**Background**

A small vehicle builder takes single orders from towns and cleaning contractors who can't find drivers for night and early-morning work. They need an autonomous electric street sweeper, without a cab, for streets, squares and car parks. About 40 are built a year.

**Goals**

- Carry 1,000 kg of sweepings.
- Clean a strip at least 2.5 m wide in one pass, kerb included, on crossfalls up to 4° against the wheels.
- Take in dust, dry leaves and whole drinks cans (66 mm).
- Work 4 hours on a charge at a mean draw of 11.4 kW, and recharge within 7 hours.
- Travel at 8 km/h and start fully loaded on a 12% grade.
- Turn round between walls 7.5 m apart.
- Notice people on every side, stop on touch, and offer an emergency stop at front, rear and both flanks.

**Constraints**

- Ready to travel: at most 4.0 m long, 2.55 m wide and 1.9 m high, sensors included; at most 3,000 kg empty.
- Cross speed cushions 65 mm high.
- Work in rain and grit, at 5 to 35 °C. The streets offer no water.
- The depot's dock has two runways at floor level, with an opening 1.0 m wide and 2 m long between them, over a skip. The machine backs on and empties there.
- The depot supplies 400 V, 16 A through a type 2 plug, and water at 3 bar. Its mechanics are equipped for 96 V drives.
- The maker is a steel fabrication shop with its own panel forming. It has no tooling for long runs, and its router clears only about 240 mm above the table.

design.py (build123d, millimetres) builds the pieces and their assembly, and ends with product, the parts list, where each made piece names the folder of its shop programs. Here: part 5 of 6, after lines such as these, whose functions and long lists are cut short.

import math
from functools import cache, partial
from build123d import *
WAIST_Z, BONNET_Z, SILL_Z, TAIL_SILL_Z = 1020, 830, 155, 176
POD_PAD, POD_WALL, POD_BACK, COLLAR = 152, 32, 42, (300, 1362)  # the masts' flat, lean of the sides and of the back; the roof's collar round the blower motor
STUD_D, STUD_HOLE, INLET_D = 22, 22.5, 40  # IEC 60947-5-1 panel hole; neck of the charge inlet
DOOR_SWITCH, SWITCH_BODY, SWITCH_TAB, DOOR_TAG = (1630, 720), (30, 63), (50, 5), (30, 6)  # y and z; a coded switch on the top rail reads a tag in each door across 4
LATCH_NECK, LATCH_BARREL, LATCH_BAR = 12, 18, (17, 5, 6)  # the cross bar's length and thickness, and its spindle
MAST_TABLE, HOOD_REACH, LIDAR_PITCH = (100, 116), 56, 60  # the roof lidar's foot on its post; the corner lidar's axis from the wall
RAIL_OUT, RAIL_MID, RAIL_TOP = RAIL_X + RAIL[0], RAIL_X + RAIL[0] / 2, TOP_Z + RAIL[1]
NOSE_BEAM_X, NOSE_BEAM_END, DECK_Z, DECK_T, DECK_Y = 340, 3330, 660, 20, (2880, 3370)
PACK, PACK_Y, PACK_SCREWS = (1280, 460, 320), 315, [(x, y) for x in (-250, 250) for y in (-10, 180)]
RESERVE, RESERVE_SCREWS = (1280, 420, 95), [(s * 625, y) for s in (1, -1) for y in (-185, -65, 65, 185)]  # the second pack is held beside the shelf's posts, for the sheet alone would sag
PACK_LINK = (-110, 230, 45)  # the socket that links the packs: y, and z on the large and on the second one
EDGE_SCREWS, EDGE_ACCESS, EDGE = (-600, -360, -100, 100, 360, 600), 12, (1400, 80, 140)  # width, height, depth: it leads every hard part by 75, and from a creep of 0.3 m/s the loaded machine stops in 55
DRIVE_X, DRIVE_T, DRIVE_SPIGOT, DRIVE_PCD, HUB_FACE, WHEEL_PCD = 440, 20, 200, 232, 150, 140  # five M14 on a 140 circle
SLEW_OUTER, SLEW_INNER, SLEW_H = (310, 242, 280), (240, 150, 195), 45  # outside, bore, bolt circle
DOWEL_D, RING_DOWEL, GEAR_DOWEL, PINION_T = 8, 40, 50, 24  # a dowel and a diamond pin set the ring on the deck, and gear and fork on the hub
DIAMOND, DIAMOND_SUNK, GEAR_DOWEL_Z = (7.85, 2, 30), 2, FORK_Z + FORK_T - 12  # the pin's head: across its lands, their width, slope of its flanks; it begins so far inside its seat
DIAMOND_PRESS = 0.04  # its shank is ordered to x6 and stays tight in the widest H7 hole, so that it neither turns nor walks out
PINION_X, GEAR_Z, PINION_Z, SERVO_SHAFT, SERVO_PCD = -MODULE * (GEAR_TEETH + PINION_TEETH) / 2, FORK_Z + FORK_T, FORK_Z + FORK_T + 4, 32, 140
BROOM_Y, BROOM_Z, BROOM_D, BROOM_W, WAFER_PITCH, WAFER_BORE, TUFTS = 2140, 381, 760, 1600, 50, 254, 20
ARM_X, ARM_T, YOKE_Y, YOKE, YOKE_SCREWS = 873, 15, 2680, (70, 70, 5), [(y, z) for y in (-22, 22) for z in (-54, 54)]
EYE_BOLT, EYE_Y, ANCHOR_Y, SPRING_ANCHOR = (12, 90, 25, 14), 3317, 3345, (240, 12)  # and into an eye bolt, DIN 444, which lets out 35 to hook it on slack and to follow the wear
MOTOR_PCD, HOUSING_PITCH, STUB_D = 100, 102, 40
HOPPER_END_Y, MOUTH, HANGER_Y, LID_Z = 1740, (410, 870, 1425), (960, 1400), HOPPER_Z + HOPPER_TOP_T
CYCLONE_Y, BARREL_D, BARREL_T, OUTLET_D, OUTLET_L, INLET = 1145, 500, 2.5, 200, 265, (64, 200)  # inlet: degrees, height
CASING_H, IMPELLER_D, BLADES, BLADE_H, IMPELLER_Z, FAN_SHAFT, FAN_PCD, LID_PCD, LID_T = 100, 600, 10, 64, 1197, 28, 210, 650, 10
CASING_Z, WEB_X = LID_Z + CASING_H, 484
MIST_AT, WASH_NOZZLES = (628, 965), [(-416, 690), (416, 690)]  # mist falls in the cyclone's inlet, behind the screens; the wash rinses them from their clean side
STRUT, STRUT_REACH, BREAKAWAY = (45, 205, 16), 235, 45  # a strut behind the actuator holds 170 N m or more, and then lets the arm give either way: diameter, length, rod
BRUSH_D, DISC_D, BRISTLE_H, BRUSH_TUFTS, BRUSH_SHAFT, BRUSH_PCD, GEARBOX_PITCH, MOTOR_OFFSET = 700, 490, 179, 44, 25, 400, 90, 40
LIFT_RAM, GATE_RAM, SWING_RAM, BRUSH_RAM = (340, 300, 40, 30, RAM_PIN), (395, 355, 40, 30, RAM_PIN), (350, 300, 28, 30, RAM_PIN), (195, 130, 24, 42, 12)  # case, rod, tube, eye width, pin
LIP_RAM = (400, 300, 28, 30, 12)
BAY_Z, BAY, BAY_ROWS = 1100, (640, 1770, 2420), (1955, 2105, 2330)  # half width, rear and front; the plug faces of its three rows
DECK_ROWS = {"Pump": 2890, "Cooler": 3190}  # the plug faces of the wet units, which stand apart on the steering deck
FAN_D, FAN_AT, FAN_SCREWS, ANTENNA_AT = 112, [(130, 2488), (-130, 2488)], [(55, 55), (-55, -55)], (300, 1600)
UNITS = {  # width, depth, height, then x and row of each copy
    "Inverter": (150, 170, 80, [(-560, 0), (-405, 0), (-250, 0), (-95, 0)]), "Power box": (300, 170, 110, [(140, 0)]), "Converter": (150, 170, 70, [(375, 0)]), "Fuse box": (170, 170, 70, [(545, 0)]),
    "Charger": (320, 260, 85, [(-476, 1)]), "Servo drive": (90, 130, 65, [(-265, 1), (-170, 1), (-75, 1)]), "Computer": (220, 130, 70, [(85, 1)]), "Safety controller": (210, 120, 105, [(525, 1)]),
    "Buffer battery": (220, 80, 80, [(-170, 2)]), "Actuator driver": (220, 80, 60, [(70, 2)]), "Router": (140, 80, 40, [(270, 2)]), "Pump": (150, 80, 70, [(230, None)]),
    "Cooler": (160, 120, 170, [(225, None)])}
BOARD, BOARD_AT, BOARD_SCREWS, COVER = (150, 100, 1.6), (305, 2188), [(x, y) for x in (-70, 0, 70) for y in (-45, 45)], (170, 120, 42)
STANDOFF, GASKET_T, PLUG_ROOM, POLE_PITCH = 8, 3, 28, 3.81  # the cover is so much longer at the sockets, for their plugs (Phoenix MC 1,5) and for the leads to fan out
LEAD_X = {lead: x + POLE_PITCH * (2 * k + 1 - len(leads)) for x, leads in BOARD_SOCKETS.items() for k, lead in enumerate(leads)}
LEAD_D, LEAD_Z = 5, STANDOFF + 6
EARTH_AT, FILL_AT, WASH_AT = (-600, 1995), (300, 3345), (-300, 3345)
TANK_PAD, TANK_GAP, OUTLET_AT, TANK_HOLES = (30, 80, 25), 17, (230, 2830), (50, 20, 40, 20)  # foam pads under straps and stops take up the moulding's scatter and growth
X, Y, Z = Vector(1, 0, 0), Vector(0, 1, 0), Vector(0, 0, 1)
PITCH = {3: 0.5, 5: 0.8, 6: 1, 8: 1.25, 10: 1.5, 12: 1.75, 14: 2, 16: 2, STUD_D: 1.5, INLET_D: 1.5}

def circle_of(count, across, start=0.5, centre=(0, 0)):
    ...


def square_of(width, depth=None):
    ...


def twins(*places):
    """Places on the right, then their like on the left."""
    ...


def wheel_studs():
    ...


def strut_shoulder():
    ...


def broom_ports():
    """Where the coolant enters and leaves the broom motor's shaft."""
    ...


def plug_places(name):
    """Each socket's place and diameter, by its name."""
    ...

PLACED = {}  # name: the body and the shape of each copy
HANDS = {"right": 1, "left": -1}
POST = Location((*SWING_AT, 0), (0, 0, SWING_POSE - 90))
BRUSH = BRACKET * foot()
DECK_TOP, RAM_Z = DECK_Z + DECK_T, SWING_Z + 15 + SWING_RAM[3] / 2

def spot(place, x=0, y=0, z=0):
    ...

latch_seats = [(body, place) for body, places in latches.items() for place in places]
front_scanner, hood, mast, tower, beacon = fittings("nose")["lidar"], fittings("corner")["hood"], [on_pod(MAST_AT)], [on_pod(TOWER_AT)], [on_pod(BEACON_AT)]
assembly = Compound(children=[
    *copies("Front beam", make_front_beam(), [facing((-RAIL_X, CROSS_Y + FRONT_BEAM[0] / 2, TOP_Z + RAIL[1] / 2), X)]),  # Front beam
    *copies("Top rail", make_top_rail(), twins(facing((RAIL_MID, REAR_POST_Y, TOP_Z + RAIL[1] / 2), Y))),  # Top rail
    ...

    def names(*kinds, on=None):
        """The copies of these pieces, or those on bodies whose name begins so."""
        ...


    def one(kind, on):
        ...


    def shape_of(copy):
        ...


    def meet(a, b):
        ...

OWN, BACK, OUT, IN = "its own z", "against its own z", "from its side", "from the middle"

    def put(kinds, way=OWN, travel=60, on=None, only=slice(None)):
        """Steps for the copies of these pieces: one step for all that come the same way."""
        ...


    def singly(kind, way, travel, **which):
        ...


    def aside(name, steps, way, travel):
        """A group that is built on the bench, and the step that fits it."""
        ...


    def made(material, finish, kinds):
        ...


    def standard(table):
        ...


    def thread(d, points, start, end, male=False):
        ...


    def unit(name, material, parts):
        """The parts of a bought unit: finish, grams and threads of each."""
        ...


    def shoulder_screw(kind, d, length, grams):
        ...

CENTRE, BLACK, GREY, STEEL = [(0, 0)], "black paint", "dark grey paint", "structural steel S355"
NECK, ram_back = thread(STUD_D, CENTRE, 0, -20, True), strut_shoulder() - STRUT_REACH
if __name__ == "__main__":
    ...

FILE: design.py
    def side_brush(hand, s):
        across, ahead, axis = Plane(POST).x_dir, Plane(POST).y_dir, Plane(BRUSH).z_dir
        across, ahead, axis = (Vector(s * v.X, v.Y, v.Z) for v in (across, ahead, axis))
        mine = lambda kinds, way=OWN, travel=90, body="": put(kinds, way, travel, on=f"{hand} {body}")
        head = aside(f"{hand} head", [mine("Head face"), mine("Head cheek", -ahead), mine("Link bush", BACK, 12, "head")], ahead, 300)
        bracket = aside(f"{hand} bracket", [mine("Motor bracket"), mine("Brush handle", ahead)], ahead, 200)
        brush = aside(f"{hand} brush", [mine("Brush hub"), mine("Brush flange", -axis), mine("Brush disc", -axis), mine("Brush block, Brush bristles", -axis), mine("Brush bolt")], -axis, 120)
        ram = aside(f"{hand} swing actuator", [mine("Swing actuator, Swing rod"), mine("Swing strut, Strut rod", -Plane(shape_of(one("Swing strut", hand)).location).y_dir, 30)], -Z, 150)
        return ram + put("Swing screw", on="frame", only=slice(s < 0, 1 + (s < 0))) + aside(f"{hand} side brush", [
            mine("Swing lever"), mine("Swing shaft"), mine("Post cheek", -Z), mine("Link bush", BACK, 12, "arm"), mine("Brush link", ahead, 300, "upper"), head,
            mine("Brush actuator, Brush rod, Brush slider", -Z, 300), mine("Brush link", -Z, 200, "lower"), mine("Link screw", travel=110), mine("Link nut"), bracket, mine("Tilt washer", travel=20), mine("Tilt bolt"),
            mine("Brush gearbox, Brush motor, Brush shaft", axis, 300), mine("Gearbox bolt"), brush, mine("Hub washer"), mine("Hub bolt")], -Z, 400) + [
            *mine("End washer"), *mine("End bolt"), *mine("Swing screw")]

    def dressed(panel, devices, way, travel, backing=()):
        """A panel with its lamps and sensors, fitted as one. devices: pieces, and which of their copies."""
        fitted = [step for kinds, only in devices for step in ([{**step, "put": [names(kind)[k] for kind in kinds.split(", ")]}
                  for k in range(len(names(kinds.split(", ")[0])))[only] for step in put(kinds.split(", ")[0], only=slice(k, k + 1))])]
        nuts = [nut for nut in names("Ring nut", "Inlet nut", "Hollow screw") if any(meet(nut, step["put"][0]) for step in fitted)]
        return aside(panel.lower(), [put(panel), backing, fitted, [{"put": [nut], "from": list(Plane(shape_of(nut).location).z_dir), "travel": 30} for nut in nuts]], way, travel)

    ALL, FIRST, SECOND = slice(None), slice(0, 1), slice(1, 2)
    order = [
        *put("Front beam"), *put("Top rail", OUT), *put("Post", -Z), *put("Lower rail", OUT), *put("Hinge boss", OUT, 80), *put("Axle beam", -Y, 120), *put("Tail rail", -Y), *put("Tail beam", -Z, 120),
        *put("Drive plate", OUT), *put("Axle tie", -Z), *put("Scanner pad", -Y, 120), *put("Tail post", -Z), *put("Battery tray", Z), *put("Rack post", Z), *put("Rack rail", OUT), *put("Battery shelf", Z),
        *put("Nose beam", -Z), *put("Steering deck", -Z), *put("Bumper post", -Z), *put("Bumper beam, Bumper plate", Y), *put("Pivot hanger, Lip lug, Scanner bracket", -Z), *put("Anchor lug", Z, 120), *put("Spring anchor", Y),
        *put("Gate lug, Switch tab", OUT), *put("Hopper pad", Z), *put("Swing gusset", -Z),
        *put("Swing sleeve", -Z), *put("Anchor post, Guard post", -Z), *put("End wall", IN), *put("Hood", Z, 1000), *put("Chamber back", -Y), *put("Flap bar", only=FIRST), *put("Bay bar", Z), *put("Electrics bay", Z), *put("Tank saddle, Tank stop", Z),
        *put("Panel lug, Skirt lug", OWN, 130), *put("Sill post", -Z), *put("Door peg, Front keeper, Rear keeper", OUT, 130), *put("Swing bush", BACK), *put("Lip bush", BACK, 12),
        *(step for k, way in enumerate((-Z, Z, -Y)) for step in put("Edge seal", way, 40, only=slice(k, k + 1))), *put("Tie shoe"), *put("Shoe bolt", travel=80), *put("Shoe nut"),
        *put("Battery pack", -Y, 600), *put("Pack bolt"), *put("Reserve pack", Z, 200), *put("Reserve screw"), *put("Safety scanner", travel=120), *put("Side scanner", -Z), *put("Scanner screw"), *put("Edge rail, Safety edge"), *put("Edge screw", travel=90),
        *put("Door switch"), *put("Switch nut", travel=200),
        *put("Wheel drive, Wheel hub", OUT, 400), *put("Drive bolt", travel=290), *put("Wheel rim, Tyre", OUT, 400), *put("Wheel bolt"),
        *put("Ring dowel, Ring diamond pin", Z), *put("Slewing ring, Slewing hub", -Z), *put("Ring bolt"), *put("Fill coupling, Wash coupling"),
        *put("Steering servo, Servo shaft", Z, 200), *put("Servo bolt"), *put("Steering pinion", -Z, 100), *put("End washer", on="pinion"), *put("End bolt", on="pinion"),
        *aside("fork", [put("Fork crown"), put("Fork leg", -Z), put("Fork rib", -Z), aside("gear", [put("Steering gear"), put("Gear dowel, Gear diamond pin", Z)], Z, 60)], -Z, 100), *put("Fork bolt", travel=80),
        *aside("guard", [put("Guard floor"), singly("Guard wall", Z, 100)], -Z, 480), *put("Guard screw"),
        *aside("cradle", [
            put("Pivot sleeve", on="cradle"), put("Cradle cheek", OUT), put("Tilt stop", -Z), put("Cradle plate", -Z), put("Spring post", OUT, 40), put("Spring seat", Z), put("Spring peg", on="cradle"), put("Pivot bush", BACK, on="cradle"),
            aside("yoke", [put("Yoke tube"), put("Pivot sleeve", Y, 140, on="yoke"), put("Yoke flange", OUT), put("Spring peg", on="yoke"), put("Pivot bush", BACK, on="yoke"),
                           put("Balance spring")], -Z, 200),
            put("Pivot pin", BACK, 200, on="cradle"), put("End washer", on="cradle"), put("End bolt", on="cradle")], -Z, 500),
        *put("Pivot pin", BACK, 200, on="frame"), *put("End washer", on="frame"), *put("End bolt", on="frame"),
        *aside("front wheel", [put("Front wheel"), put("Bearing spacer", X, 160), put("Bearing outer, Bearing inner", OUT), put("Axle spacer", OUT)], -Z, 400),
        *put("Front axle", X, 280), *put("End washer", on="fork"), *put("End bolt", on="fork"),
        *put("Lift actuator, Lift rod, Lift slider", Z, 250), *put("Lift screw", travel=90), *put("Lift nut"), *put("Ear spacer", OUT), *put("Spring ear", OUT), *put("Ear bolt"),
        *(step for k, hand in enumerate(HANDS) for step in aside(f"{hand} eye bolt", [put("Eye bolt", only=slice(k, k + 1)), put("Eye nut", Y, 80, only=slice(k, k + 1))], -Y, 70)),
        *put("Eye nut", only=slice(2, 4)), *put("Float spring", Z),
        *put("Gate actuator, Gate rod", IN, 120), *put("Gate screw", travel=90, on="frame"), *put("Gate nut", on="frame"),
        *aside("gate", [put("Gate plate"), put("Gate tube", -Z), put("Gate rib", -Z), singly("Gate cheek", OUT, 320), put("Gate stub", OUT, 320), put("Gate lever", OUT), put("Gate bush, Lever boss", OUT)], -Z, 500),
        *put("Hinge shim", Z), *put("Hinge screw"), *put("Gate screw", travel=90, on="gate"), *put("Gate nut", on="gate"),
        *aside("hopper", [
            put("Hopper roof"), put("Outlet tube", -Z, 300), put("Return duct", -Z),
            aside("cyclone", [put("Cyclone barrel"), aside("dish", [put("Cyclone dish"), put("Dish stay", Z)], Z, 500), put("Cyclone cone", -Z), put("Dust leg", -Z), put("Barrel flange", -Z),
                              put("Inlet wall", -Y), put("Inlet floor", X), put("Inlet baffle", X), put("Screen rail", -Y, only=slice(2, 4))], -Z, 300),
            aside("back", [put("Hopper back"), put("Screen rail", Y, only=slice(0, 2))], -Y, 400), put("Hopper front", -Z, 400), put("Hopper rim", -Z), put("Chute", OUT, 450), put("Hopper side", OUT), put("Chute cap", Y), put("Hopper header", Y), put("Hopper hanger", OUT),
            put("Scroll", Z), put("Manifold back", Z, 120), put("Manifold front", Z, 120), put("Casing top", Z), put("Roof web", Z), put("Roof rail", Z),
            put("Cable hoop", Z), put("Mist nozzle, Wash nozzle"),
            *(aside(f"{hand} screen", [put("Inlet screen", only=slice(k, k + 1)), put("Screen cover", OUT, only=slice(k, k + 1))], X * s, 860) for k, (hand, s) in enumerate(HANDS.items())), put("Screen screw"),
            put("Bleed filter, Filter neck"), put("Antenna"), put("Gate seal, Barrel seal", -Z)], Z, 1200),
        *put("Hopper bolt"),
        *aside("blower", [
            put("Motor plate"), put("Blower motor, Blower shaft", Z, 100), put("Blower bolt"),
            aside("impeller", [put("Impeller disc"), put("Impeller hub", Z), put("Impeller flange", Z), put("Impeller blade", -Z), put("Impeller shroud", -Z)], -Z, 120),
            put("Hub washer", on="impeller"), put("Hub bolt", on="impeller")], Z, 200), *put("Plate bolt"),
        *aside("air knife", [put("Knife front"), put("Knife rib", -Y), put("Knife back", -Y), put("Knife end", OUT), put("Knife neck", Z), put("Knife bar"), put("Duct hose", Z), put("Hose clamp", Z, 120, only=slice(0, 4, 2)),
                             put("Hose clamp", Z, only=slice(1, 4, 2)), put("Rear flap"), put("Flap clamp", only=slice(2, 3)), put("Lip bolt", only=slice(6, 12))], -Z, 450),
        *put("Knife shim", -Z, 160), *put("Knife washer", travel=20), *put("Knife bolt"),
        *put("Flap", -Z, 300), *put("Flap clamp", -Z, 300, only=FIRST), *put("Flap bolt"),
        *aside("lip", [put("Lip bar"), put("Lip carrier", -Z), put("Lip lever", Y), put("Flap bar", only=SECOND), put("Ground lip"), put("Flap clamp", only=SECOND), put("Lip bolt", only=slice(0, 6))], -Z, 300),
        *put("Lip screw", travel=30), *put("Lip actuator, Lip rod", X), *put("Lip pin"),
        *aside("broom", [
            put("Broom core"), put("Drive bar", X, 1650), put("Core ring", OUT), put("Broom motor, Broom drum", X, 400), put("Core bolt", only=slice(0, 6)), singly("Wafer", -X, 1650, only=slice(None, None, -1)),
            aside("idler", [put("Idler flange"), put("Broom stub")], -X, 60), put("Core bolt", only=slice(6, 12))], -X, 1900),
        *(step for k, (hand, s) in enumerate(HANDS.items()) for step in aside(
            f"{hand} hatch", [put("Broom hatch", only=slice(k, k + 1)), put("Hatch flange", OUT, only=slice(2 * k, 2 * k + 2))], X * s, 250)), *put("Hatch bolt"),
        *({"put": [seal], "path": [[6 * side, 0, 0], [6 * side, 100 * way, 0]]} for seal, (side, way) in zip(names("Slot seal"), ((1, 1), (1, -1), (-1, 1), (-1, -1)))), *put("Seal clamp", -Z, 700), *put("Seal screw"),
        *put("Drive arm, Idler arm", OUT, 100), *put("Arm bolt"), *put("Bearing housing, Bearing insert", OUT), *put("Housing bolt"), *put("Set screw"), *put("Side skirt", OUT), *put("Corner flap", OUT), *put("Skirt clamp", OUT), *put("Skirt bolt"),
        *(step for hand, s in HANDS.items() for step in side_brush(hand, s)),
        *put(", ".join(UNITS), Z, 120), *put("Bay fan, Earth clamp"), *put("Standoff"), *put("Output board"), *put("Board screw"),
        *aside("board cover", [put("Board cover"), put("Cover gasket", -Z), put("Lead seal")], Z, 60), *put("Unit screw"),
        *put("Tank pad", only=slice(6, 8)), *aside("tank", [put("Water tank"), put("Tank cap, Tank outlet"), put("Tank inlet, Valve grommet, Level switch, Switch grommet", travel=100)], Z, 120),
        *(step for k, hand in enumerate(HANDS) for step in aside(f"{hand} strap", [
            put("Tank strap", only=slice(k, k + 1)), put("Tank pad", travel=30, only=slice(3 * k, 3 * k + 3))], Z, 280)), *put("Strap bolt"),
        *dressed("Roof", [("Roof handle", ALL)], Z, 500), *put("Bonnet", Z, 600), *dressed("Nose cap", [("Headlamp", ALL), ("Marker lamp", ALL), ("Front scanner", ALL), ("Stop collar, Stop head", slice(5, 7))], Z, 600),
        *dressed("Tail panel", [("Stop collar, Stop head", slice(4, 5)), ("Rear camera", ALL), ("Main switch", ALL), ("Charge inlet", ALL)], -Y, 300), *put("Skirt washer, Tail washer", travel=20), *put("Skirt screw, Tail screw"),
        *dressed("Roof pod", [("Tower base, Tower lens, Tower top", ALL), ("Beacon", ALL)], Z, 200, put("Mast doubler", BACK)), *put("Pod washer", travel=20), *put("Pod screw"),
        *(step for k, (hand, s) in enumerate(HANDS.items()) for step in (
            *dressed(f"{hand.title()} lamp housing", [("Tail lamp", slice(k, k + 1)), ("Reverse lamp", slice(k, k + 1))], X * s - Y * 0.5, 300),
            *dressed(f"{hand.title()} side panel", [("Stop collar, Stop head", slice(2 * k, 2 * k + 2)), ("Latch", slice(k, k + 1))], X * s, 300),
            *dressed(f"{hand.title()} broom door", [("Latch", slice(2 * k + 2, 2 * k + 4))], X * s, 300, put("Door socket, Door tag", on=hand) + put("Door pad", on=hand)))), *put("Panel washer", travel=20), *put("Panel screw"),
        *({**step, "turn": {"at": list(place.position), "axis": step["from"], "angle": 90}} for k, (_, place) in enumerate(latch_seats) for step in put("Latch key", only=slice(k, k + 1)))]
    for k, (holder, panel_name) in enumerate((("Lidar mast", "roof pod"), ("Lidar hood", "right lamp housing"))):
        lidar = [{**put("Lidar", only=slice(k, k + 1))[0], "put": [names(kind)[k] for kind in ("Lidar", "Lidar window")]}]
        next(step for step in order if step.get("group") == panel_name)["steps"] += [
            *aside(holder.lower(), [put(holder), put("Holder nut", Plane(shape_of(f"{holder}-1").location).y_dir * (1 - 2 * k), only=slice(k, k + 1)), lidar,
                                    *(put(kind, travel=30, only=slice(2 * k, 2 * k + 2)) for kind in ("Lidar washer", "Lidar screw"))], Plane(shape_of(f"{holder}-1").location).z_dir, 60), *put("Hollow screw", only=slice(k, k + 1))]

    # ------------------------------------------------------------ harness
    def end_of(copy, point=(0, 0, -20), way=-Z):
        """A cable's end on a copy: body, point and the way out, from the piece's own coordinates."""
        kind, number = copy.rsplit("-", 1)
        body, shape = PLACED[kind][int(number) - 1]
        return body, spot(shape.location, *point), spot(shape.location, *(Vector(point) + way)) - spot(shape.location, *point)

    def plug(copy, socket):
        return end_of(copy, spot(plug_places(copy.rsplit("-", 1)[0])[socket][0], z=12), Y)

    def board_plug(lead):
        return end_of("Output board-1", (LEAD_X[lead], -BOARD[1] / 2, LEAD_Z - STANDOFF), -Y)

    def ram_plug(copy, size):
        return end_of(copy, (0, 3.6 * size[2] + 20, 1.35 * size[2]), Y)

    def out(end, distance):
        return end[0], end[1] + end[2] * distance

    def clear_of(d, end):
        """The first corner in front of a plug in the bay, and outside the board's cover."""
        return out(end, max(4.5 * d, 56) + PLUG_ROOM * (BAY_ROWS[1] < end[1].Y < BOARD_AT[1]))[1]

    def cable(d, start, corners, end, finish="black rubber"):
        """A cable between two ends round corners, each a point of the frame or (body, point)."""
        run = [start[:2], *(c if isinstance(next(iter(c)), str) else ("frame", Vector(c)) for c in corners), end[:2]]
        through = [(*start[:2], start[2])]
        for k in range(1, len(run) - 1):
            (body, here), before, after = run[k], run[k][1] - run[k - 1][1], run[k + 1][1] - run[k][1]
            setback = min(before.length * (0.9 if k == 1 else 0.48), after.length * (0.9 if k == len(run) - 2 else 0.48), 7 * d, 100)
            through += [(body, here + leg.normalized() * (sign * setback), leg.normalized()) for sign, leg in ((-1, before), (1, after))]
        return {"d": d, "finish": finish, "through": [[body, [round(v, 1) for v in point], [round(v, 3) for v in way]] for body, point, way in [*through, (*end[:2], -end[2])]]}

    def from_bay(d, start, x, z):
        """The corners from a plug in the bay to the lane at x beside it."""
        first = clear_of(d, start)
        if first.Y > BAY_ROWS[1] + 100:
            return [first, (first.X, first.Y, BAY_Z + 108), (math.copysign(610, x), first.Y, BAY_Z + 104)]
        return [(first.X, min(first.Y, BAY_ROWS[1] - 40), first.Z), (x, min(first.Y, BAY_ROWS[1] - 40), z)]

    def link_cable(d, start, end, finish="black rubber"):
        """A cable between two units of the bay."""
        a, b = clear_of(d, start), clear_of(d, end)
        if a.Y > BAY_ROWS[1] + 100:
            return cable(d, start, [a, (a.X, a.Y, BAY_Z + 125), (b.X, b.Y, BAY_Z + 125), b], end, finish)
        return cable(d, start, [a, b] if abs(a.X - b.X) > 9 * d else [] if start[2].dot(end[2]) < 0 else [a, (a + b) / 2 + Z * 10 * d, b], end, finish)

    def aft(d, start, x, corners, end, finish="black rubber"):
        """Along a lane on the hopper's roof to the tail."""
        return cable(d, start, [*from_bay(d, start, x, LID_Z + 8 + d / 2), (x, 470, LID_Z + 10 + d / 2), *corners], end, finish)

    def fore(d, start, x, corners, end, finish="black rubber"):
        """Along a lane beside the tank to the nose."""
        return cable(d, start, [*from_bay(d, start, x, BAY_Z + 45), (x, 2440, BAY_Z - 5), (x, 2880, RAIL_TOP + 50), *corners], end, finish)

    def beside(d, start, s, corners, end):
        """Along the hopper's side, above the top rail."""
        return cable(d, start, [*from_bay(d, start, s * 740, BAY_Z + 45), (s * 875, 1850, BAY_Z - 10), *corners], end)

    def to_tail(d, start, x, copy, drop=40, beside=0):
        end = end_of(copy, (beside, 0, -20))
        corner = out(end, drop)[1]
        return aft(d, start, x, [(0.9 * x, 300, BAY_Z), (corner.X, corner.Y, WAIST_Z + 10), corner], end)

    def across_tail(kind, first, second, drop, beside=0):
        """From a lamp to its like on the other side, under the roof."""
        ends = [end_of(f"{kind}-{k}", (beside, 0, -20)) for k in (first, second)]
        near, far = (out(end, drop)[1] for end in ends)
        return cable(LEAD_D, ends[0], [near, (near.X, near.Y, WAIST_Z + drop), (far.X, far.Y, WAIST_Z + drop), far], ends[1])

    def across_nose(kind, first, second, corners):
        """From a lamp to its like on the other side, by corners on the first one's side and their mirror image."""
        near, far = (end_of(f"{kind}-{k}") for k in (first, second))
        return cable(LEAD_D, near, [out(near, 60), *corners, *((-x, y, z) for x, y, z in corners[::-1]), out(far, 60)], far)

    def to_pod(d, start, s, corners, end):
        """Under the roof to its collar, and up beside the blower motor."""
        first, low = clear_of(d, start), CASING_Z + 34
        return cable(d, start, [first, (first.X, first.Y, BAY_Z + 150), (s * 150, 1760, low), (s * 122, CYCLONE_Y, low), (s * 122, CYCLONE_Y, COLLAR[1] + 30), *corners], end)

    def to_bumper(socket, x, corners, end):
        """Down beside the deck."""
        return fore(6, safety(socket), x, [(0.8 * x, 3050, 860), (0.58 * x, 3300, 750), (0.58 * x, 3345, 580), *corners], end)

    ORANGE, HOSE, MOTOR_CABLE = "#e07010 plastic", "clear", 25
    power, fuses, computer, safety, driver = (partial(plug, f"{kind}-1") for kind in ("Power box", "Fuse box", "Computer", "Safety controller", "Actuator driver"))
    bus = ["Servo drive-3", "Servo drive-2", "Servo drive-1", *names("Inverter")]
    # The second pack feeds the large one's terminals by a cable with two cores of 16 mm2, fused at 80 A, and a bus, on which their managers join them only at equal voltage.
    # Rails: 96 V 300 A from the pack, in two cores of 70 mm2, through the power box's fuses and two contactors; 24 V 60 A from the converter, in two cores of 16 mm2, to the fuse box.
    # 96 V: four inverters of 150 A (left wheel, blower, broom, right wheel) fused at 100 A and the charger fused at 150 A, each on two cores of 25 mm2; three servo drives of 25 A (left brush, steering, right brush).
    #   Each motor's orange cable carries its phases (25 mm2 from an inverter), encoder and brake. The charger takes 400 V 16 A and the plug's pilot from the inlet in the tail, and reports both by CAN.
    # Earth: the inlet's protective core goes to the charger's case, and from there to a clamp of its own on a bare spot of the frame.
    # 24 V, a fuse each: buffer battery 40 A; actuator driver 50 A on two cores of 10 mm2 (broom lift, lip, two gate, two swing and two brush actuators); computer (lidars, camera) 10 A;
    #   output board 7.5 A; safety controller, router, and fans with the cooler 5 A. The board has a lead of two cores for each output: head, tail, brake, reversing and marker lamps, each looped on
    #   from one side's lamp to the other's; beacon; the tower's lights and its sounder; the pump.
    # Seven stop buttons, key switch, radio stop, four safety scanners, the safety edge, both doors' switches and the brush arms' struts go to the safety controller in two channels. It opens the contactors and
    #   takes the torque off every drive and actuator, whereupon the spring brakes close. It passes the computer's CAN on to them in the same cable, from drive to drive.
    # Water: fill coupling under the nose, float valve, tank of 55 l, pump on the deck, a mist nozzle in the cyclone's inlet. It runs in dusty stretches, a third of the time; the level switch stops the pump.
    # Cables run under the hoops on the hopper. The ties that hold them there, and to the frame every 300, are left off
    cables = [
        *(aft(18, power(f"pack {pole}"), -690 - 30 * k, [(-770, PACK_Y - 30 - 60 * k, 1010), out(end, 130)], end, ORANGE)
          for k, pole in enumerate(("plus", "minus")) for end in [end_of("Battery pack-1", (-PACK[0] / 2, -30 - 60 * k, 230), -X)]),
        *(lead for pole in ("plus", "minus") for lead in (
            *(link_cable(12, power(f"{pole} {k}"), plug(f"Inverter-{k}", pole), ORANGE) for k in (1, 2, 3, 4)), link_cable(12, power(f"charger {pole}"), plug("Charger-1", pole), ORANGE),
            link_cable(10, plug("Converter-1", pole), fuses(pole)), link_cable(8, driver(pole), fuses(f"driver {pole}")))),
        *(link_cable(11, power(f"servo {k}"), plug(f"Servo drive-{k}", "supply"), ORANGE) for k in (1, 2, 3)), link_cable(11, power("converter"), plug("Converter-1", "supply"), ORANGE),
        link_cable(12, plug("Buffer battery-1", "supply"), fuses("battery")), link_cable(6, safety("supply"), fuses("safety")), link_cable(6, computer("supply"), fuses("computer")),
        link_cable(LEAD_D, board_plug("SUPPLY"), fuses("board")), link_cable(5, plug("Router-1", "supply"), fuses("router")),
        link_cable(6, safety("contactors"), power("contactors")), link_cable(5, safety("computer"), computer("safety")), link_cable(5, driver("bus"), safety("actuators")),
        link_cable(5, plug("Router-1", "data"), computer("router")), link_cable(5, plug("Router-1", "stop"), safety("radio")),
        link_cable(LEAD_D, board_plug("BUS"), computer("board")), link_cable(5, plug("Charger-1", "bus"), computer("charger")),
        link_cable(5, safety("drives"), plug(bus[0], "in")), *(link_cable(5, plug(a, "out"), plug(b, "in")) for a, b in zip(bus, bus[1:])),

        *(cable(5, fuses("fans"), [first, (first.X, first.Y, BAY_Z + 130), (380, 2280, BAY_Z + 120), (380, FAN_AT[0][1], BAY_Z + 20)], end_of("Bay fan-1", (FAN_D / 2 + 16, 0, 20), X))
          for first in [clear_of(5, fuses("fans"))]),
        cable(5, end_of("Bay fan-1", (-FAN_D / 2 - 16, 0, 20), -X), [], end_of("Bay fan-2", (FAN_D / 2 + 16, 0, 20), X)),
        *(cable(5, computer("antenna"), [first, (first.X, first.Y, BAY_Z + 150), (ANTENNA_AT[0], 1790, CASING_Z + 16)], end_of("Antenna-1", (0, 35, 8), Y)) for first in [clear_of(5, computer("antenna"))]),
        *(aft(6, computer("pack"), -642, [(-700, 300, BAY_Z), (-765, PACK_Y - 124, 1010), out(end, 125)], end) for end in [end_of("Battery pack-1", (-PACK[0] / 2, -124, 230), -X)]),
        *(cable(18, start, [(775, start[1].Y, start[1].Z), (775, end[1].Y, end[1].Z)], end, ORANGE)
          for start, end in [(end_of("Reserve pack-1", (RESERVE[0] / 2, PACK_LINK[0], PACK_LINK[2]), X), end_of("Battery pack-1", (PACK[0] / 2, *PACK_LINK[:2]), X))]),
        *(cable(6, plug("Charger-1", "earth"), [out(end, 42)], end, "#9cc020 plastic") for end in [end_of("Earth clamp-1", (24, 0, 7), X)]),
        aft(6, safety("rear scanner"), 745, [(745, 490, 1000), (790, 490, 900), (790, 490, 660), (790, 630, 640), (0, 630, 640), (0, 630, 370), out(end_of("Safety scanner-1", (0, -82, 30), -Y), 38)],
            end_of("Safety scanner-1", (0, -82, 30), -Y)),
        *(to_bumper("front scanner", 684, [(240, 3352, 400), (240, 3352, 98), out(end, 26)], end) for end in [end_of("Safety scanner-2", (0, -82, 30), -Y)]),
        *(to_bumper("edge", -684, [out(end, 60)], end) for end in [end_of("Edge rail-1", (300, EDGE[1] / 2, 6), Y)]),
        to_tail(6, safety("stop 5"), -560, "Stop collar-5"), to_tail(6, safety("key"), 560, "Main switch-1", 32), to_tail(6, computer("camera"), 572, "Rear camera-1"),
        aft(13, plug("Charger-1", "mains"), 586, [(586, 300, BAY_Z), (480, 52, WAIST_Z), out(end_of("Charge inlet-1"), 46)], end_of("Charge inlet-1"), ORANGE),
        aft(5, computer("corner lidar"), 650, [(700, 250, BAY_Z), out(end_of("Hollow screw-2", (0, 0, 6), Z), 40), out(end_of("Lidar hood-1", (0, 4, HOOD_REACH), Y), 0)], end_of("Lidar-2", (0, 0, 0))),
        to_pod(5, computer("roof lidar"), -1, [(-122, 1010, COLLAR[1] + 40), spot(mast[0], z=-50), spot(mast[0], z=48), spot(mast[0], 0, MAST_TABLE[0], 78)], end_of("Lidar-1", (0, 0, 0))),
        to_pod(LEAD_D, board_plug("BEACON"), 1, [out(end_of("Beacon-1"), 45)], end_of("Beacon-1")),
        *(to_pod(LEAD_D, board_plug(lead), -1, [out(end, 45)], end) for lead, x in (("TOWER", -4), ("SOUNDER", 4)) for end in [end_of("Tower base-1", (x, 0, -20))]),
        to_tail(LEAD_D, board_plug("TAIL"), -598, "Tail lamp-2", 24, -4), across_tail("Tail lamp", 2, 1, 24, -4),
        to_tail(LEAD_D, board_plug("BRAKE"), 598, "Tail lamp-1", 30, 4), across_tail("Tail lamp", 1, 2, 30, 4),
        to_tail(LEAD_D, board_plug("REVERSE"), -606, "Reverse lamp-2", 22), across_tail("Reverse lamp", 2, 1, 22),
        fore(LEAD_D, board_plug("HEAD"), -706, [(-640, 3050, 830), out(end_of("Headlamp-2"), 120)], end_of("Headlamp-2")), across_nose("Headlamp", 2, 1, [(-560, 3310, 770), (-330, 3372, 805)]),
        fore(LEAD_D, board_plug("MARKER"), 706, [(720, 3020, 830), out(end_of("Marker lamp-1"), 120)], end_of("Marker lamp-1")), across_nose("Marker lamp", 1, 2, [(780, 3010, 850), (400, 2985, 850)]),
        fore(5, computer("front lidar"), -676, [(-560, 2990, 890), (-150, 3330, 825), (0, 3378, 815), out(end_of("Front scanner-1"), 26)], end_of("Front scanner-1")),
        *(cable(MOTOR_CABLE, start, [corner, (corner.X, corner.Y, BAY_Z + 185), (-60, 1800, CASING_Z + 41), (0, 1500, CASING_Z + 41)], end_of("Blower motor-1", (0, 110, 23), Y), ORANGE)
          for start in [plug("Inverter-2", "motor")] for corner in [out(start, 98)[1]]),
        cable(MOTOR_CABLE, plug("Inverter-3", "motor"), [*from_bay(MOTOR_CABLE, plug("Inverter-3", "motor"), 790, BAY_Z + 30), (790, 2300, BAY_Z), (890, 2480, 960), (914, 2600, 820), (916, 2760, 600),
                                                         ("yoke", Vector(916, 2660, BROOM_Z + 20)), ("yoke", Vector(916, 2330, BROOM_Z))], end_of("Broom motor-1", (23, 0, 916 - BROOM_W / 2), X), ORANGE),
        fore(13, plug("Servo drive-2", "motor"), -692, [(-600, 2955, 910), out(end_of("Steering servo-1", (0, -62, 230), -Y), 60)], end_of("Steering servo-1", (0, -62, 230), -Y), ORANGE),
        fore(8, driver("lift"), 676, [(560, 2990, 880), (120, 2990, 860), out(ram_plug("Lift actuator-1", LIFT_RAM), 90)], ram_plug("Lift actuator-1", LIFT_RAM)),
        *(fore(6, driver("lip"), 692, [(610, 2925, 830), (540, 2790, 740), (520, 2740, 540), out(end, 54)], end) for end in [ram_plug("Lip actuator-1", LIP_RAM)]),
        *(cable(5, end_of("Bay fan-2", (-FAN_D / 2 - 16, 0, 20), -X), [(-690, FAN_AT[1][1], BAY_Z + 20), (-690, 2880, RAIL_TOP + 50), (-560, 2970, 870), (120, 2975, 870), (end[1].X, 3100, 830), out(end, 50)], end)
          for end in [plug("Cooler-1", "supply")]),
        *(cable(10, start, [out(start, 60), (start[1].X, 3100, 830), (700, 2990, 880), (870, 2770 - 8 * s, 915), (912, 2690 - 8 * s, 890), (916, 2760 - 22 * s, 610),
                            ("yoke", Vector(916, 2660 - 10 * s, BROOM_Z + 20 + 22 * s)), ("yoke", Vector(916, 2400, BROOM_Z + 30 * s)), out(end, 62)], end)
          for socket, s, port in zip(("flow", "return"), (1, -1), broom_ports()) for start, end in [(plug("Cooler-1", socket), end_of("Broom motor-1", port.position, Y * s))]),
        *(fore(LEAD_D, board_plug("PUMP"), 700, [(600, 2925, 840), (end[1].X, 2830, 835), out(end, 48)], end) for end in [plug("Pump-1", "supply")]),
        *(cable(5, computer("level"), [*from_bay(5, computer("level"), -700, BAY_Z + 45), (-700, 2440, BAY_Z - 5), out(end, 60)], end) for end in [end_of("Level switch-1", (0, 0, 20), Z)]),
        *(cable(10, end_of("Fill coupling-1", (0, 0, -40)), [(*FILL_AT, 790), (430, 3340, 800), (700, 2950, 900), out(end, 65)], end, HOSE) for end in [end_of("Tank inlet-1", (0, 0, 25), Z)]),
        cable(10, end_of("Tank outlet-1", (0, 0, 25), Z), [out(plug("Pump-1", "inlet"), DECK_ROWS["Pump"] - 12 - OUTLET_AT[1])], plug("Pump-1", "inlet"), HOSE),
        *(cable(8, start, [out(start, 60), (start[1].X, 2818, 850), (772, 2818, 850), (772, 2700, 975), (772, 2440, BAY_Z - 10), (772, 1850, LID_Z + 20), (MIST_AT[0], 1600, LID_Z + 65), out(end, 40)], end, HOSE)
          for start, end in [(plug("Pump-1", "mist"), end_of("Mist nozzle-1", (0, 0, 25), Z))]),
        *(hose for near, far in [[end_of(copy, (0, 0, 25), Z) for copy in names("Wash nozzle")]] for hose in (
            cable(10, end_of("Wash coupling-1", (0, 0, -40)), [(*WASH_AT, 790), (-430, 3340, 800), (-772, 2900, 920), (-772, 2700, 975), (-772, 2440, BAY_Z - 10), (-772, 1850, LID_Z + 20),
                                                               (-625, 1600, LID_Z + 65), (-625, WASH_NOZZLES[0][1], LID_Z + 70), out(near, 48)], near, HOSE),
            cable(10, near, [out(near, 48), out(far, 48)], far, HOSE)))]
    for k, (hand, s) in enumerate(HANDS.items()):
        arm, motor, strut = twins(POST)[k], end_of(f"Wheel drive-{k + 1}", (0, 96, -215), Y), end_of(f"Swing strut-{k + 1}", (0, STRUT[1] / 2, -STRUT[0] / 2 - 10))
        gate, swing, lift = (ram_plug(f"{kind} actuator-{k + 1}", size) for kind, size in (("Gate", GATE_RAM), ("Swing", SWING_RAM), ("Brush", BRUSH_RAM)))
        brush, on_arm = end_of(one("Brush motor", hand), (0, -56, 205), -Y), lambda x, y, z: (f"{hand} arm", spot(arm, s * x, y, z))
        between_links = [end_of(f"Brush actuator-{k + 1}", at)[:2] for at in ((s * 84, 60, 20), (s * 56, 130, -14))]  # the actuator's lead rises and falls with its case
        rear_stop, front_stop, nose_stop = (end_of(f"Stop collar-{n}") for n in (2 * k + 1, 2 * k + 2, k + 6))
        scanner, door = end_of(f"Side scanner-{k + 1}", (0, 22, 98), Z), end_of(f"Door switch-{k + 1}")
        cables += [
            aft(MOTOR_CABLE, plug(f"Inverter-{4 - 3 * k}", "motor"), s * 765, [(s * 765, 470, 615), (s * 765, 655, 615), (s * 245, 655, 615), out(motor, 94)], motor, ORANGE),
            aft(6, safety(f"stop {2 * k + 1}"), s * 668, [(s * 740, 300, WAIST_Z), out(rear_stop, 60)], rear_stop),
            beside(6, safety(f"stop {2 * k + 2}"), s, [(s * 875, 1400, 1050), out(front_stop, 45)], front_stop),
            fore(6, safety(f"stop {k + 6}"), s * 712, [(s * 500, 3100, 830), out(nose_stop, 90)], nose_stop),
            fore(6, safety(f"{hand} strut"), s * 720, [(s * 600, 2925, 835), (s * 215, 2790, 825), out(strut, 26)], strut),
            beside(8, driver(f"{hand} gate"), s, [(s * 875, 1150, 1040), (s * 915, 1090, 900), (s * 915, 1070, 700), out(gate, 60)], gate),
            beside(6, safety(f"{hand} scanner"), s, [(s * 875, 1120, 1060), (s * 910, 1030, 920), out(scanner, 112)], scanner),
            beside(6, safety(f"{hand} door"), s, [(s * 880, 1680, 1050), (s * 912, 1572, 920), (s * 912, 1572, 735), (s * 850, 1572, DOOR_SWITCH[1]), out(door, 25)], door),
            fore(6, driver(f"{hand} swing"), s * 728, [(s * 620, 3000, 820), (s * 600, 3010, 680), out(swing, 90)], swing),
            cable(6, driver(f"{hand} brush"), [*from_bay(6, driver(f"{hand} brush"), s * 742, BAY_Z + 45), (s * 742, 2440, BAY_Z - 5), (s * 800, 2700, 950), (s * 908, 2800, 900), (s * 912, 2850, 740),
                                               on_arm(62, 20, 620), *between_links, out(lift, 28)], lift),
            cable(8, plug(f"Servo drive-{3 - 2 * k}", "motor"), [*from_bay(8, plug(f"Servo drive-{3 - 2 * k}", "motor"), s * 756, BAY_Z + 45), (s * 756, 2440, BAY_Z - 5), (s * 820, 2700, 945), (s * 910, 2780, 900),
                                                                 (s * 922, 2830, 740), on_arm(76, 10, 620), on_arm(80, 90, 490), (f"{hand} head", spot(arm, s * 90, 260, 520)), out(brush, 36)], brush, ORANGE)]
    RIGID = {f"{hand} {joint}": 0 for hand in HANDS for joint in ("swing breakaway", "brush slot")} | {"lift slot": 0}
    product = {
        "name": "Autonomous electric street sweeper",
        "yearly": 40,
        "pieces": {
            **made(STEEL, GREY, "Front beam, Top rail, Post, Lower rail, Axle beam, Tail rail, Tail beam, Drive plate, Axle tie, Scanner pad, Battery tray, Rack post, Rack rail, Battery shelf, Nose beam, "
                   "Steering deck, Pivot hanger, Anchor lug, Gate lug, Hinge boss, Hopper pad, Swing gusset, Swing sleeve, Anchor post, End wall, Hood, Flap bar, Bay bar, Electrics bay, Tank saddle, Tank stop, "
                   "Panel lug, Skirt lug, Sill post, Tail post, Door peg, Front keeper, Rear keeper, Guard post, Guard floor, Guard wall, Bumper post, Bumper plate, Chamber back, Broom hatch, Hatch flange, "
                   "Bumper beam, Scanner bracket, Switch tab, Spring anchor, Lip lug"),
            **made(STEEL, BLACK, "Fork crown, Fork leg, Fork rib, Pivot sleeve, Cradle cheek, Cradle plate, Tilt stop, Spring peg, Yoke tube, Yoke flange, Drive arm, Idler arm, Broom core, Drive bar, Core ring, "
                   "Idler flange, Broom stub, Seal clamp, Skirt clamp, Flap clamp, Motor plate, Impeller hub, Impeller disc, Impeller shroud, Impeller blade, Swing lever, Swing shaft, Post cheek, "
                   "Head cheek, Head face, Brush hub, Brush disc, Brush handle, Spring seat, Spring post, Lip bar, Lip lever, Brush flange, Impeller flange"), **made("mild steel S235", BLACK, "Lip carrier, Brush link, Motor bracket"),
            **made(STEEL, "zinc steel", "Bearing spacer, Axle spacer, End washer, Hub washer, Tie shoe, Spring ear, Ear spacer"), **made("spring steel", BLACK, "Balance spring, Float spring"),
            **made("steel C45", "blackened steel", "Steering gear, Steering pinion, Front axle"), **made("alloy steel 42CrMo4", "chrome", "Pivot pin"),
            **made("stainless steel 304", "stainless steel", "Knife front, Knife back, Knife end, Knife rib, Knife bar, Knife neck, Gate plate, Gate tube, Gate stub, Gate rib, Gate lever, Lever boss, Hopper roof, Hopper side, Hopper back, Hopper front, "
                   "Hopper header, Hopper rim, Hopper hanger, Return duct, Outlet tube, Cyclone barrel, Inlet wall, Inlet floor, Cyclone cone, Cyclone dish, Dish stay, Scroll, Manifold front, "
                   "Manifold back, Casing top, Roof web, Roof rail, Cable hoop, Mast doubler, Tank strap, Knife shim, Gate cheek, Hinge shim, Chute, Chute cap, Barrel flange, Inlet screen, "
                   "Dust leg, Inlet baffle, Screen rail, Screen cover"),
            **made("rubber EPDM", "black rubber", "Slot seal, Flap, Ground lip, Rear flap, Corner flap, Door pad"), **made("foam", "black rubber", "Gate seal, Barrel seal, Tank pad, Cover gasket, Lead seal"),
            **made("ASA", "#f2f2f2 plastic", "Roof, Bonnet, Tail panel"),
            **made("ASA", "#141416 plastic", "Nose cap, Roof pod, Right lamp housing, Left lamp housing, Right side panel, Left side panel, Right broom door, Left broom door"),
            **made("PA12", "#141416 plastic", "Lidar mast, Lidar hood, Board cover, Door socket"), **made("HDPE", "white plastic", "Water tank"), **made("FR4", "green plastic", "Output board"),
            **standard({
                "ISO2338 8x40": "Ring dowel", "ISO2338 8x50": "Gear dowel", "ISO4017 M8x60": "Shoe bolt", "ISO7040 M8": "Shoe nut", "ISO7089 M8": "Knife washer", "ISO4762 M6x12": "Edge screw",
                "ISO4017 M8x12": "Strap bolt, Hatch bolt", "ISO4017 M8x20": "Knife bolt, Core bolt, Lip bolt, Gearbox bolt, Skirt bolt, Plate bolt, Flap bolt", "ISO4017 M8x25": "Hub bolt, Brush bolt", "ISO4026 M8x8": "Set screw",
                "ISO4017 M10x25": "Blower bolt", "ISO4017 M10x30": "Servo bolt", "ISO4017 M12x20": "Hopper bolt", "ISO4017 M12x25": "Pack bolt, End bolt, Tilt bolt", "ISO4017 M12x30": "Arm bolt", "ISO4017 M14x30": "Housing bolt",
                "ISO4017 M12x40": "Drive bolt", "ISO4017 M12x50": "Ring bolt", "ISO4017 M12x60": "Fork bolt", "ISO4017 M14x25": "Wheel bolt", "ISO4017 M16x50": "Ear bolt", "ISO4762 M3x6": "Board screw",
                "ISO4762 M6x16": "Scanner screw, Lidar screw", "ISO7380 M6x12": "Unit screw, Seal screw, Guard screw, Screen screw, Reserve screw", "ISO7040 M10": "Link nut", "ISO4032 M12": "Eye nut", "ISO7040 M12": "Lift nut, Gate nut", "ISO7089 M12": "Tilt washer"}),
            **{kind: {"bought": f"ISO7380 M6x{length}", "finish": "blackened steel"} for kind, length in (("Skirt screw", 16), ("Panel screw", 16), ("Pod screw", 20))},
            "Lidar washer": {"bought": "ISO7089 M6", "finish": "blackened steel"}, "Tail screw": {"bought": "ISO7380 M6x16", "finish": "#f2f2f2 paint"},
            **unit("large washer 6.4 x 18 x 1.6, to ISO 7093", "steel", {**dict.fromkeys(("Skirt washer", "Panel washer", "Pod washer"), ("blackened steel", 2.8)), "Tail washer": ("#f2f2f2 paint", 2.8)}),
            **shoulder_screw("Lift screw", 16, 60, 135), **shoulder_screw("Gate screw", 16, 60, 135), **shoulder_screw("Hinge screw", 20, 25, 160),
            **shoulder_screw("Lip screw", 12, 12, 35), **shoulder_screw("Lip pin", 12, 30, 50), **shoulder_screw("Swing screw", 16, 30, 95), **shoulder_screw("Link screw", 12, 70, 85),
            **unit("eye bolt M12 x 90, DIN 444, threaded to the eye", "steel", {"Eye bolt": ("zinc steel", 100, thread(12, CENTRE, -14, -EYE_BOLT[1], True))}),
            **unit("geared wheel motor 96 V 4.5 kW, planetary 30:1, spring brake 24 V, encoder", "cast iron", {
                "Wheel drive": (GREY, 52000, thread(12, circle_of(8, DRIVE_PCD), 0, 22)), "Wheel hub": ("steel", 12000, thread(14, wheel_studs(), HUB_FACE, HUB_FACE - 20))}),
            **unit("wheel with solid tyre 520 x 220, five holes on 140", "steel", {"Wheel rim": (BLACK, 14000)}), **unit("wheel with solid tyre 520 x 220, five holes on 140", "rubber", {"Tyre": ("black rubber", 34000)}),
            **unit("heavy-duty wheel 500 x 170, rubber on a steel centre, seats for 6208", "steel", {"Front wheel": ("black rubber", 42000)}),
            **unit("ball bearing 6208-2RS", "steel", {"Bearing outer": ("steel", 200), "Bearing inner": ("steel", 170)}),
            **unit("sealed slewing bearing 310 x 150 x 55", "steel", {"Slewing ring": ("steel", 9500, thread(12, circle_of(8, SLEW_OUTER[2]), SLEW_H, 0)),
                                                                    "Slewing hub": ("steel", 9000, thread(12, circle_of(8, SLEW_INNER[2]), 0, SLEW_H))}),
            **{kind: entry for kind, length, grams in (("Ring diamond pin", RING_DOWEL, 12), ("Gear diamond pin", GEAR_DOWEL, 17))
               for entry in unit(f"diamond locating pin {DOWEL_D} x {length}, hardened and ground, shank {DOWEL_D + DIAMOND_PRESS:g}, head {DIAMOND[0]}", "steel", {kind: ("steel", grams)}).values()},
            **unit("geared servo motor 96 V 750 W, planetary 25:1, brake, absolute encoder", "steel", {
                "Steering servo": (BLACK, 11000), "Servo shaft": ("steel", 1500, thread(12, CENTRE, PINION_Z + 1 - DECK_TOP, PINION_Z + 37 - DECK_TOP))}),
            **unit("water-cooled drum motor 96 V 4.5 kW, planetary 8:1, encoder, thermistor", "steel", {"Broom motor": (GREY, 34000, thread(12, circle_of(4, MOTOR_PCD), ARM_X - BROOM_W / 2, ARM_X - BROOM_W / 2 - 15)), "Broom drum": ("steel", 22000)}),
            **unit("flange bearing UCF208 with locking screws", "cast iron", {"Bearing housing": (GREY, 1500), "Bearing insert": ("steel", 420, [{"male": False, "d": 8, "pitch": PITCH[8], "from": [27, 0, 41], "to": [STUB_D / 2, 0, 41]}])}),
            **unit("flange motor 96 V 4.5 kW 2800 rpm, speed sensor", "aluminium", {"Blower motor": (GREY, 16000), "Blower shaft": ("steel", 1300, thread(8, CENTRE, IMPELLER_Z + 18 - LID_T - CASING_Z, IMPELLER_Z + 42 - LID_T - CASING_Z))}),
            **unit("geared motor 96 V 600 W, 25:1, sealed", "aluminium", {"Brush gearbox": (BLACK, 4500, thread(8, square_of(GEARBOX_PITCH), 0, 16)), "Brush motor": ("light grey paint", 3600),
                                                                     "Brush shaft": ("steel", 800, thread(8, CENTRE, -59, -35))}),
            **unit("self-locking linear actuator 24 V 8 kN, stroke 150, position sensor, slotted eye", "aluminium", {"Lift actuator": (GREY, 4800), "Lift rod": ("steel", 1200), "Lift slider": ("bronze", 28)}),
            **unit("self-locking linear actuator 24 V 12 kN, stroke 300, position sensor", "aluminium", {"Gate actuator": (GREY, 6200), "Gate rod": ("steel", 1400)}),
            **unit("self-locking linear actuator 24 V 500 N, 50 mm/s, stroke 150, position sensor", "aluminium", {"Lip actuator": (GREY, 1700), "Lip rod": ("steel", 450)}),
            **unit("self-locking linear actuator 24 V 1.5 kN, holds 5 kN, stroke 200, position sensor", "aluminium", {
                "Swing actuator": (GREY, 1700, [{"male": False, "d": 12, "pitch": PITCH[12], "from": [0, ram_back, 0], "to": [0, ram_back + 20, 0]}]), "Swing rod": ("steel", 450)}),
            **unit("two-way overload gas strut, preload 2.8 kN, 3.8 kN at 45 each way, with a safety switch that opens at 35", "steel", {
                "Swing strut": (GREY, 1300), "Strut rod": ("steel", 260, [{"male": True, "d": 12, "pitch": PITCH[12], "from": [0, strut_shoulder(), 0], "to": [0, strut_shoulder() + 18, 0]}])}),
            **unit("self-locking linear actuator 24 V 1.5 kN, stroke 75, position sensor, slotted eye", "aluminium", {"Brush actuator": (GREY, 950), "Brush rod": ("steel", 200), "Brush slider": ("bronze", 30)}),
            **unit("self-lubricating flanged bush 25 x 35 x 44, graphite-plugged", "bronze", {"Pivot bush": ("bronze", 175)}),
            **unit("self-lubricating flanged bush 35 x 42 x 34, graphite-plugged", "bronze", {"Swing bush": ("bronze", 150)}),
            **unit("oil-filled plain bush 20 x 25 x 15", "bronze", {"Gate bush": ("bronze", 22)}), **unit("oil-filled plain bush 12 x 16 x 8", "bronze", dict.fromkeys(("Link bush", "Lip bush"), ("bronze", 6))),
            **unit("push-on edge seal for 6 sheet, sponge bulb 16", "rubber EPDM", {"Edge seal": ("black rubber", 330)}),
            **{kind: entry for name, body, grams, rubber, rubber_grams in (
                ("air filter 100 x 300, pleated, class M, with push-in rubber neck 50", "Bleed filter", 760, "Filter neck", 40),
                ("float valve 10 bar, in a push-in grommet 40", "Tank inlet", 80, "Valve grommet", 14), ("level switch 24 V, in a push-in grommet 20", "Level switch", 20, "Switch grommet", 6))
               for kind, entry in (unit(name, "PP", {body: ("#141416 plastic", grams)}) | unit(name, "rubber EPDM", {rubber: ("black rubber", rubber_grams)})).items()},
            **unit("broom wafer 254 x 760, polypropylene", "PP", {"Wafer": ("#d8b832 plastic", 1750)}), **unit("strip brush 150 x 940, polypropylene", "PP", {"Side skirt": ("#e8b812 plastic", 1500)}),
            **unit("side brush 700, polypropylene and wire", "PP", {"Brush block": ("#b8ae96 plastic", 2000, thread(8, circle_of(4, BRUSH_PCD), 22, 0)), "Brush bristles": ("#9c8c58 plastic", 4000)}),
            **unit("air hose 100", "rubber EPDM", {"Duct hose": ("black rubber", 140)}), **unit("hose clip 90-110", "stainless steel", {"Hose clamp": ("steel", 45)}),
            **unit("mist nozzle M10, 0.7 l/min", "brass", {"Mist nozzle": ("brass", 30, thread(10, CENTRE, 0, -18, True))}),
            **unit("wide flat-fan wash nozzle M10, 8 l/min at 3 bar", "brass", {"Wash nozzle": ("brass", 30, thread(10, CENTRE, 0, -18, True))}),
            **unit("push-in tank cap 50 with breather", "rubber EPDM", {"Tank cap": ("black rubber", 60)}), **unit("push-in hose tail 20", "rubber EPDM", {"Tank outlet": ("black rubber", 12)}),
            **unit("water quick coupling M16 with check valve", "brass", dict.fromkeys(("Fill coupling", "Wash coupling"), ("brass", 120, thread(16, CENTRE, 0, -DECK_T, True)))), **unit("earth clamp M6", "brass", {"Earth clamp": ("brass", 30)}),
            **unit("lithium-ion pack 96 V 45.6 kWh, protected by its battery manager, thermistors, fuse and contactors, with a socket for a second pack", "aluminium", {"Battery pack": (GREY, 380000, thread(12, PACK_SCREWS, 0, 24))}),
            **unit("flat lithium-ion pack 96 V 11.4 kWh, of the same cells, protected by its battery manager, thermistors, fuse and contactors", "aluminium", {"Reserve pack": (GREY, 95000)}),
            **{kind: entry for name, kind, grams in (
                ("motor inverter 96 V 150 A with brake output and safe torque off", "Inverter", 2300), ("distribution box 96 V 300 A with fuses, precharge and two contactors", "Power box", 5500),
                ("DC converter 96 V to 24 V 60 A", "Converter", 2200), ("sealed fuse box 24 V 60 A, seven ways", "Fuse box", 900),
                ("on-board charger 9 kW, 400 V to 96 V", "Charger", 11000), ("servo drive 96 V 25 A with safe torque off", "Servo drive", 700),
                ("navigation computer 24 V with CAN, Ethernet and satellite receiver", "Computer", 2600), ("two-channel safety controller 24 V", "Safety controller", 1100),
                ("sealed buffer battery 24 V 7 Ah with fuse", "Buffer battery", 4500), ("actuator driver 24 V, eight bridges of 20 A", "Actuator driver", 900), ("diaphragm pump 24 V 1 l/min", "Pump", 900), ("4G and Wi-Fi router with radio stop receiver 24 V", "Router", 450),
                ("liquid cooler 24 V 40 W with pump, radiator, fan and header tank, 25 W/K", "Cooler", 2800))
               for entry in unit(name, "aluminium", {kind: ("grey paint", grams)}).values()},
            **unit("spacer M3 x 8, male and female", "brass", {"Standoff": ("brass", 2, thread(3, CENTRE, 8, 1) + thread(3, CENTRE, 0, -5, True))}),
            **unit("safety laser scanner 24 V", "aluminium", {"Safety scanner": ("#e8a812 paint", 1100)}),
            **unit("safety laser scanner 24 V, 275 degrees, hanging", "aluminium", {"Side scanner": (BLACK, 900)}),
            **unit("coded door switch 24 V, two channels, M22", "PC", {"Door switch": ("#f0c010 plastic", 70, NECK)}), **unit("coded tag 30 x 6 for a door switch", "PC", {"Door tag": ("#f0c010 plastic", 6)}),
            **unit("two-channel safety edge 1400 x 80 x 140 on its rail", "aluminium", {"Edge rail": ("aluminium", 2600, thread(6, [(x, 0) for x in EDGE_SCREWS], 0, 12))}),
            **unit("two-channel safety edge 1400 x 80 x 140 on its rail", "rubber EPDM", {"Safety edge": ("black rubber", 3100)}),
            **unit("sealed fan 120, 24 V 12 W, with guard", "PA6", {"Bay fan": ("black plastic", 250)}), **unit("satellite antenna, M6 stud", "PC", {"Antenna": ("#141416 plastic", 120, thread(6, CENTRE, 0, -8, True))}),
            **unit("quarter-turn latch with detent, for a triangular key 8, M22", "PA6", {"Latch": ("#2a2a2c plastic", 12, thread(STUD_D, CENTRE, 0, -LATCH_NECK, True))}),
            **unit("quarter-turn latch with detent, for a triangular key 8, M22", "stainless steel", {"Latch key": ("#2a2a2c paint", 55)}),
            **unit("lidar 24 V, 32 lines, Ethernet", "aluminium", {"Lidar": ("aluminium", 450, thread(6, [(s * LIDAR_PITCH / 2, 0) for s in (1, -1)], 0, 12)), "Lidar window": ("#141416 plastic", 30)}),
            **unit("emergency stop button, two channels, M22", "PC", {"Stop collar": ("#f0c010 plastic", 70, NECK), "Stop head": ("#d02018 plastic", 15)}),
            **unit("signal tower 24 V with sounder, M22", "PC", {"Tower base": ("#141416 plastic", 80, NECK), "Tower lens": ("#f09a18 plastic", 50), "Tower top": ("#141416 plastic", 90)}),
            # the broom doors lift off once a key has opened their latches; the side panels, which carry stop buttons, and the roof are also screwed on
            **{kind: entry for name, kind, finish, grams in (
                ("flush lifting handle, M22", "Roof handle", "#5a5c60 plastic", 110), ("LED headlamp 24 V 10 W, M22", "Headlamp", "white plastic", 240),
                ("LED tail and brake lamp 24 V 3 W, M22", "Tail lamp", "#d8281e plastic", 220), ("LED reversing lamp 24 V 2 W, M22", "Reverse lamp", "#d8d8dc plastic", 70),
                ("LED side marker 24 V 1 W, M22", "Marker lamp", "#f08a10 plastic", 35), ("camera 24 V, Ethernet, M22", "Rear camera", "#141416 plastic", 260),
                ("key switch 24 V, M22", "Main switch", "#141416 plastic", 80), ("dome lidar 24 V, Ethernet, M22", "Front scanner", "#141416 plastic", 260), ("LED beacon 24 V 10 W, M22", "Beacon", "#f09a18 plastic", 300))
               for entry in unit(name, "PC", {kind: (finish, grams, NECK)}).values()},
            **unit("charge inlet 400 V 16 A with cap, M40", "PA6", {"Charge inlet": ("#1c1c1e plastic", 320, thread(INLET_D, CENTRE, 0, -20, True))}),
            **unit("lock nut M22 x 1.5", "PA6", dict.fromkeys(("Ring nut", "Holder nut", "Switch nut"), ("black plastic", 3, thread(STUD_D, CENTRE, 0, 6)))), **unit("lock nut M40 x 1.5", "PA6", {"Inlet nut": ("black plastic", 5, thread(INLET_D, CENTRE, 0, 6))}),
            **unit("conduit bush M22 x 1.5", "brass", {"Hollow screw": ("brass", 50, thread(STUD_D, CENTRE, 0, -20, True))})},
        "bodies": {body: [copy for kind in PLACED for copy, (on, _) in zip(names(kind), PLACED[kind]) if on == body] for body in dict.fromkeys(on for group in PLACED.values() for on, _ in group)},
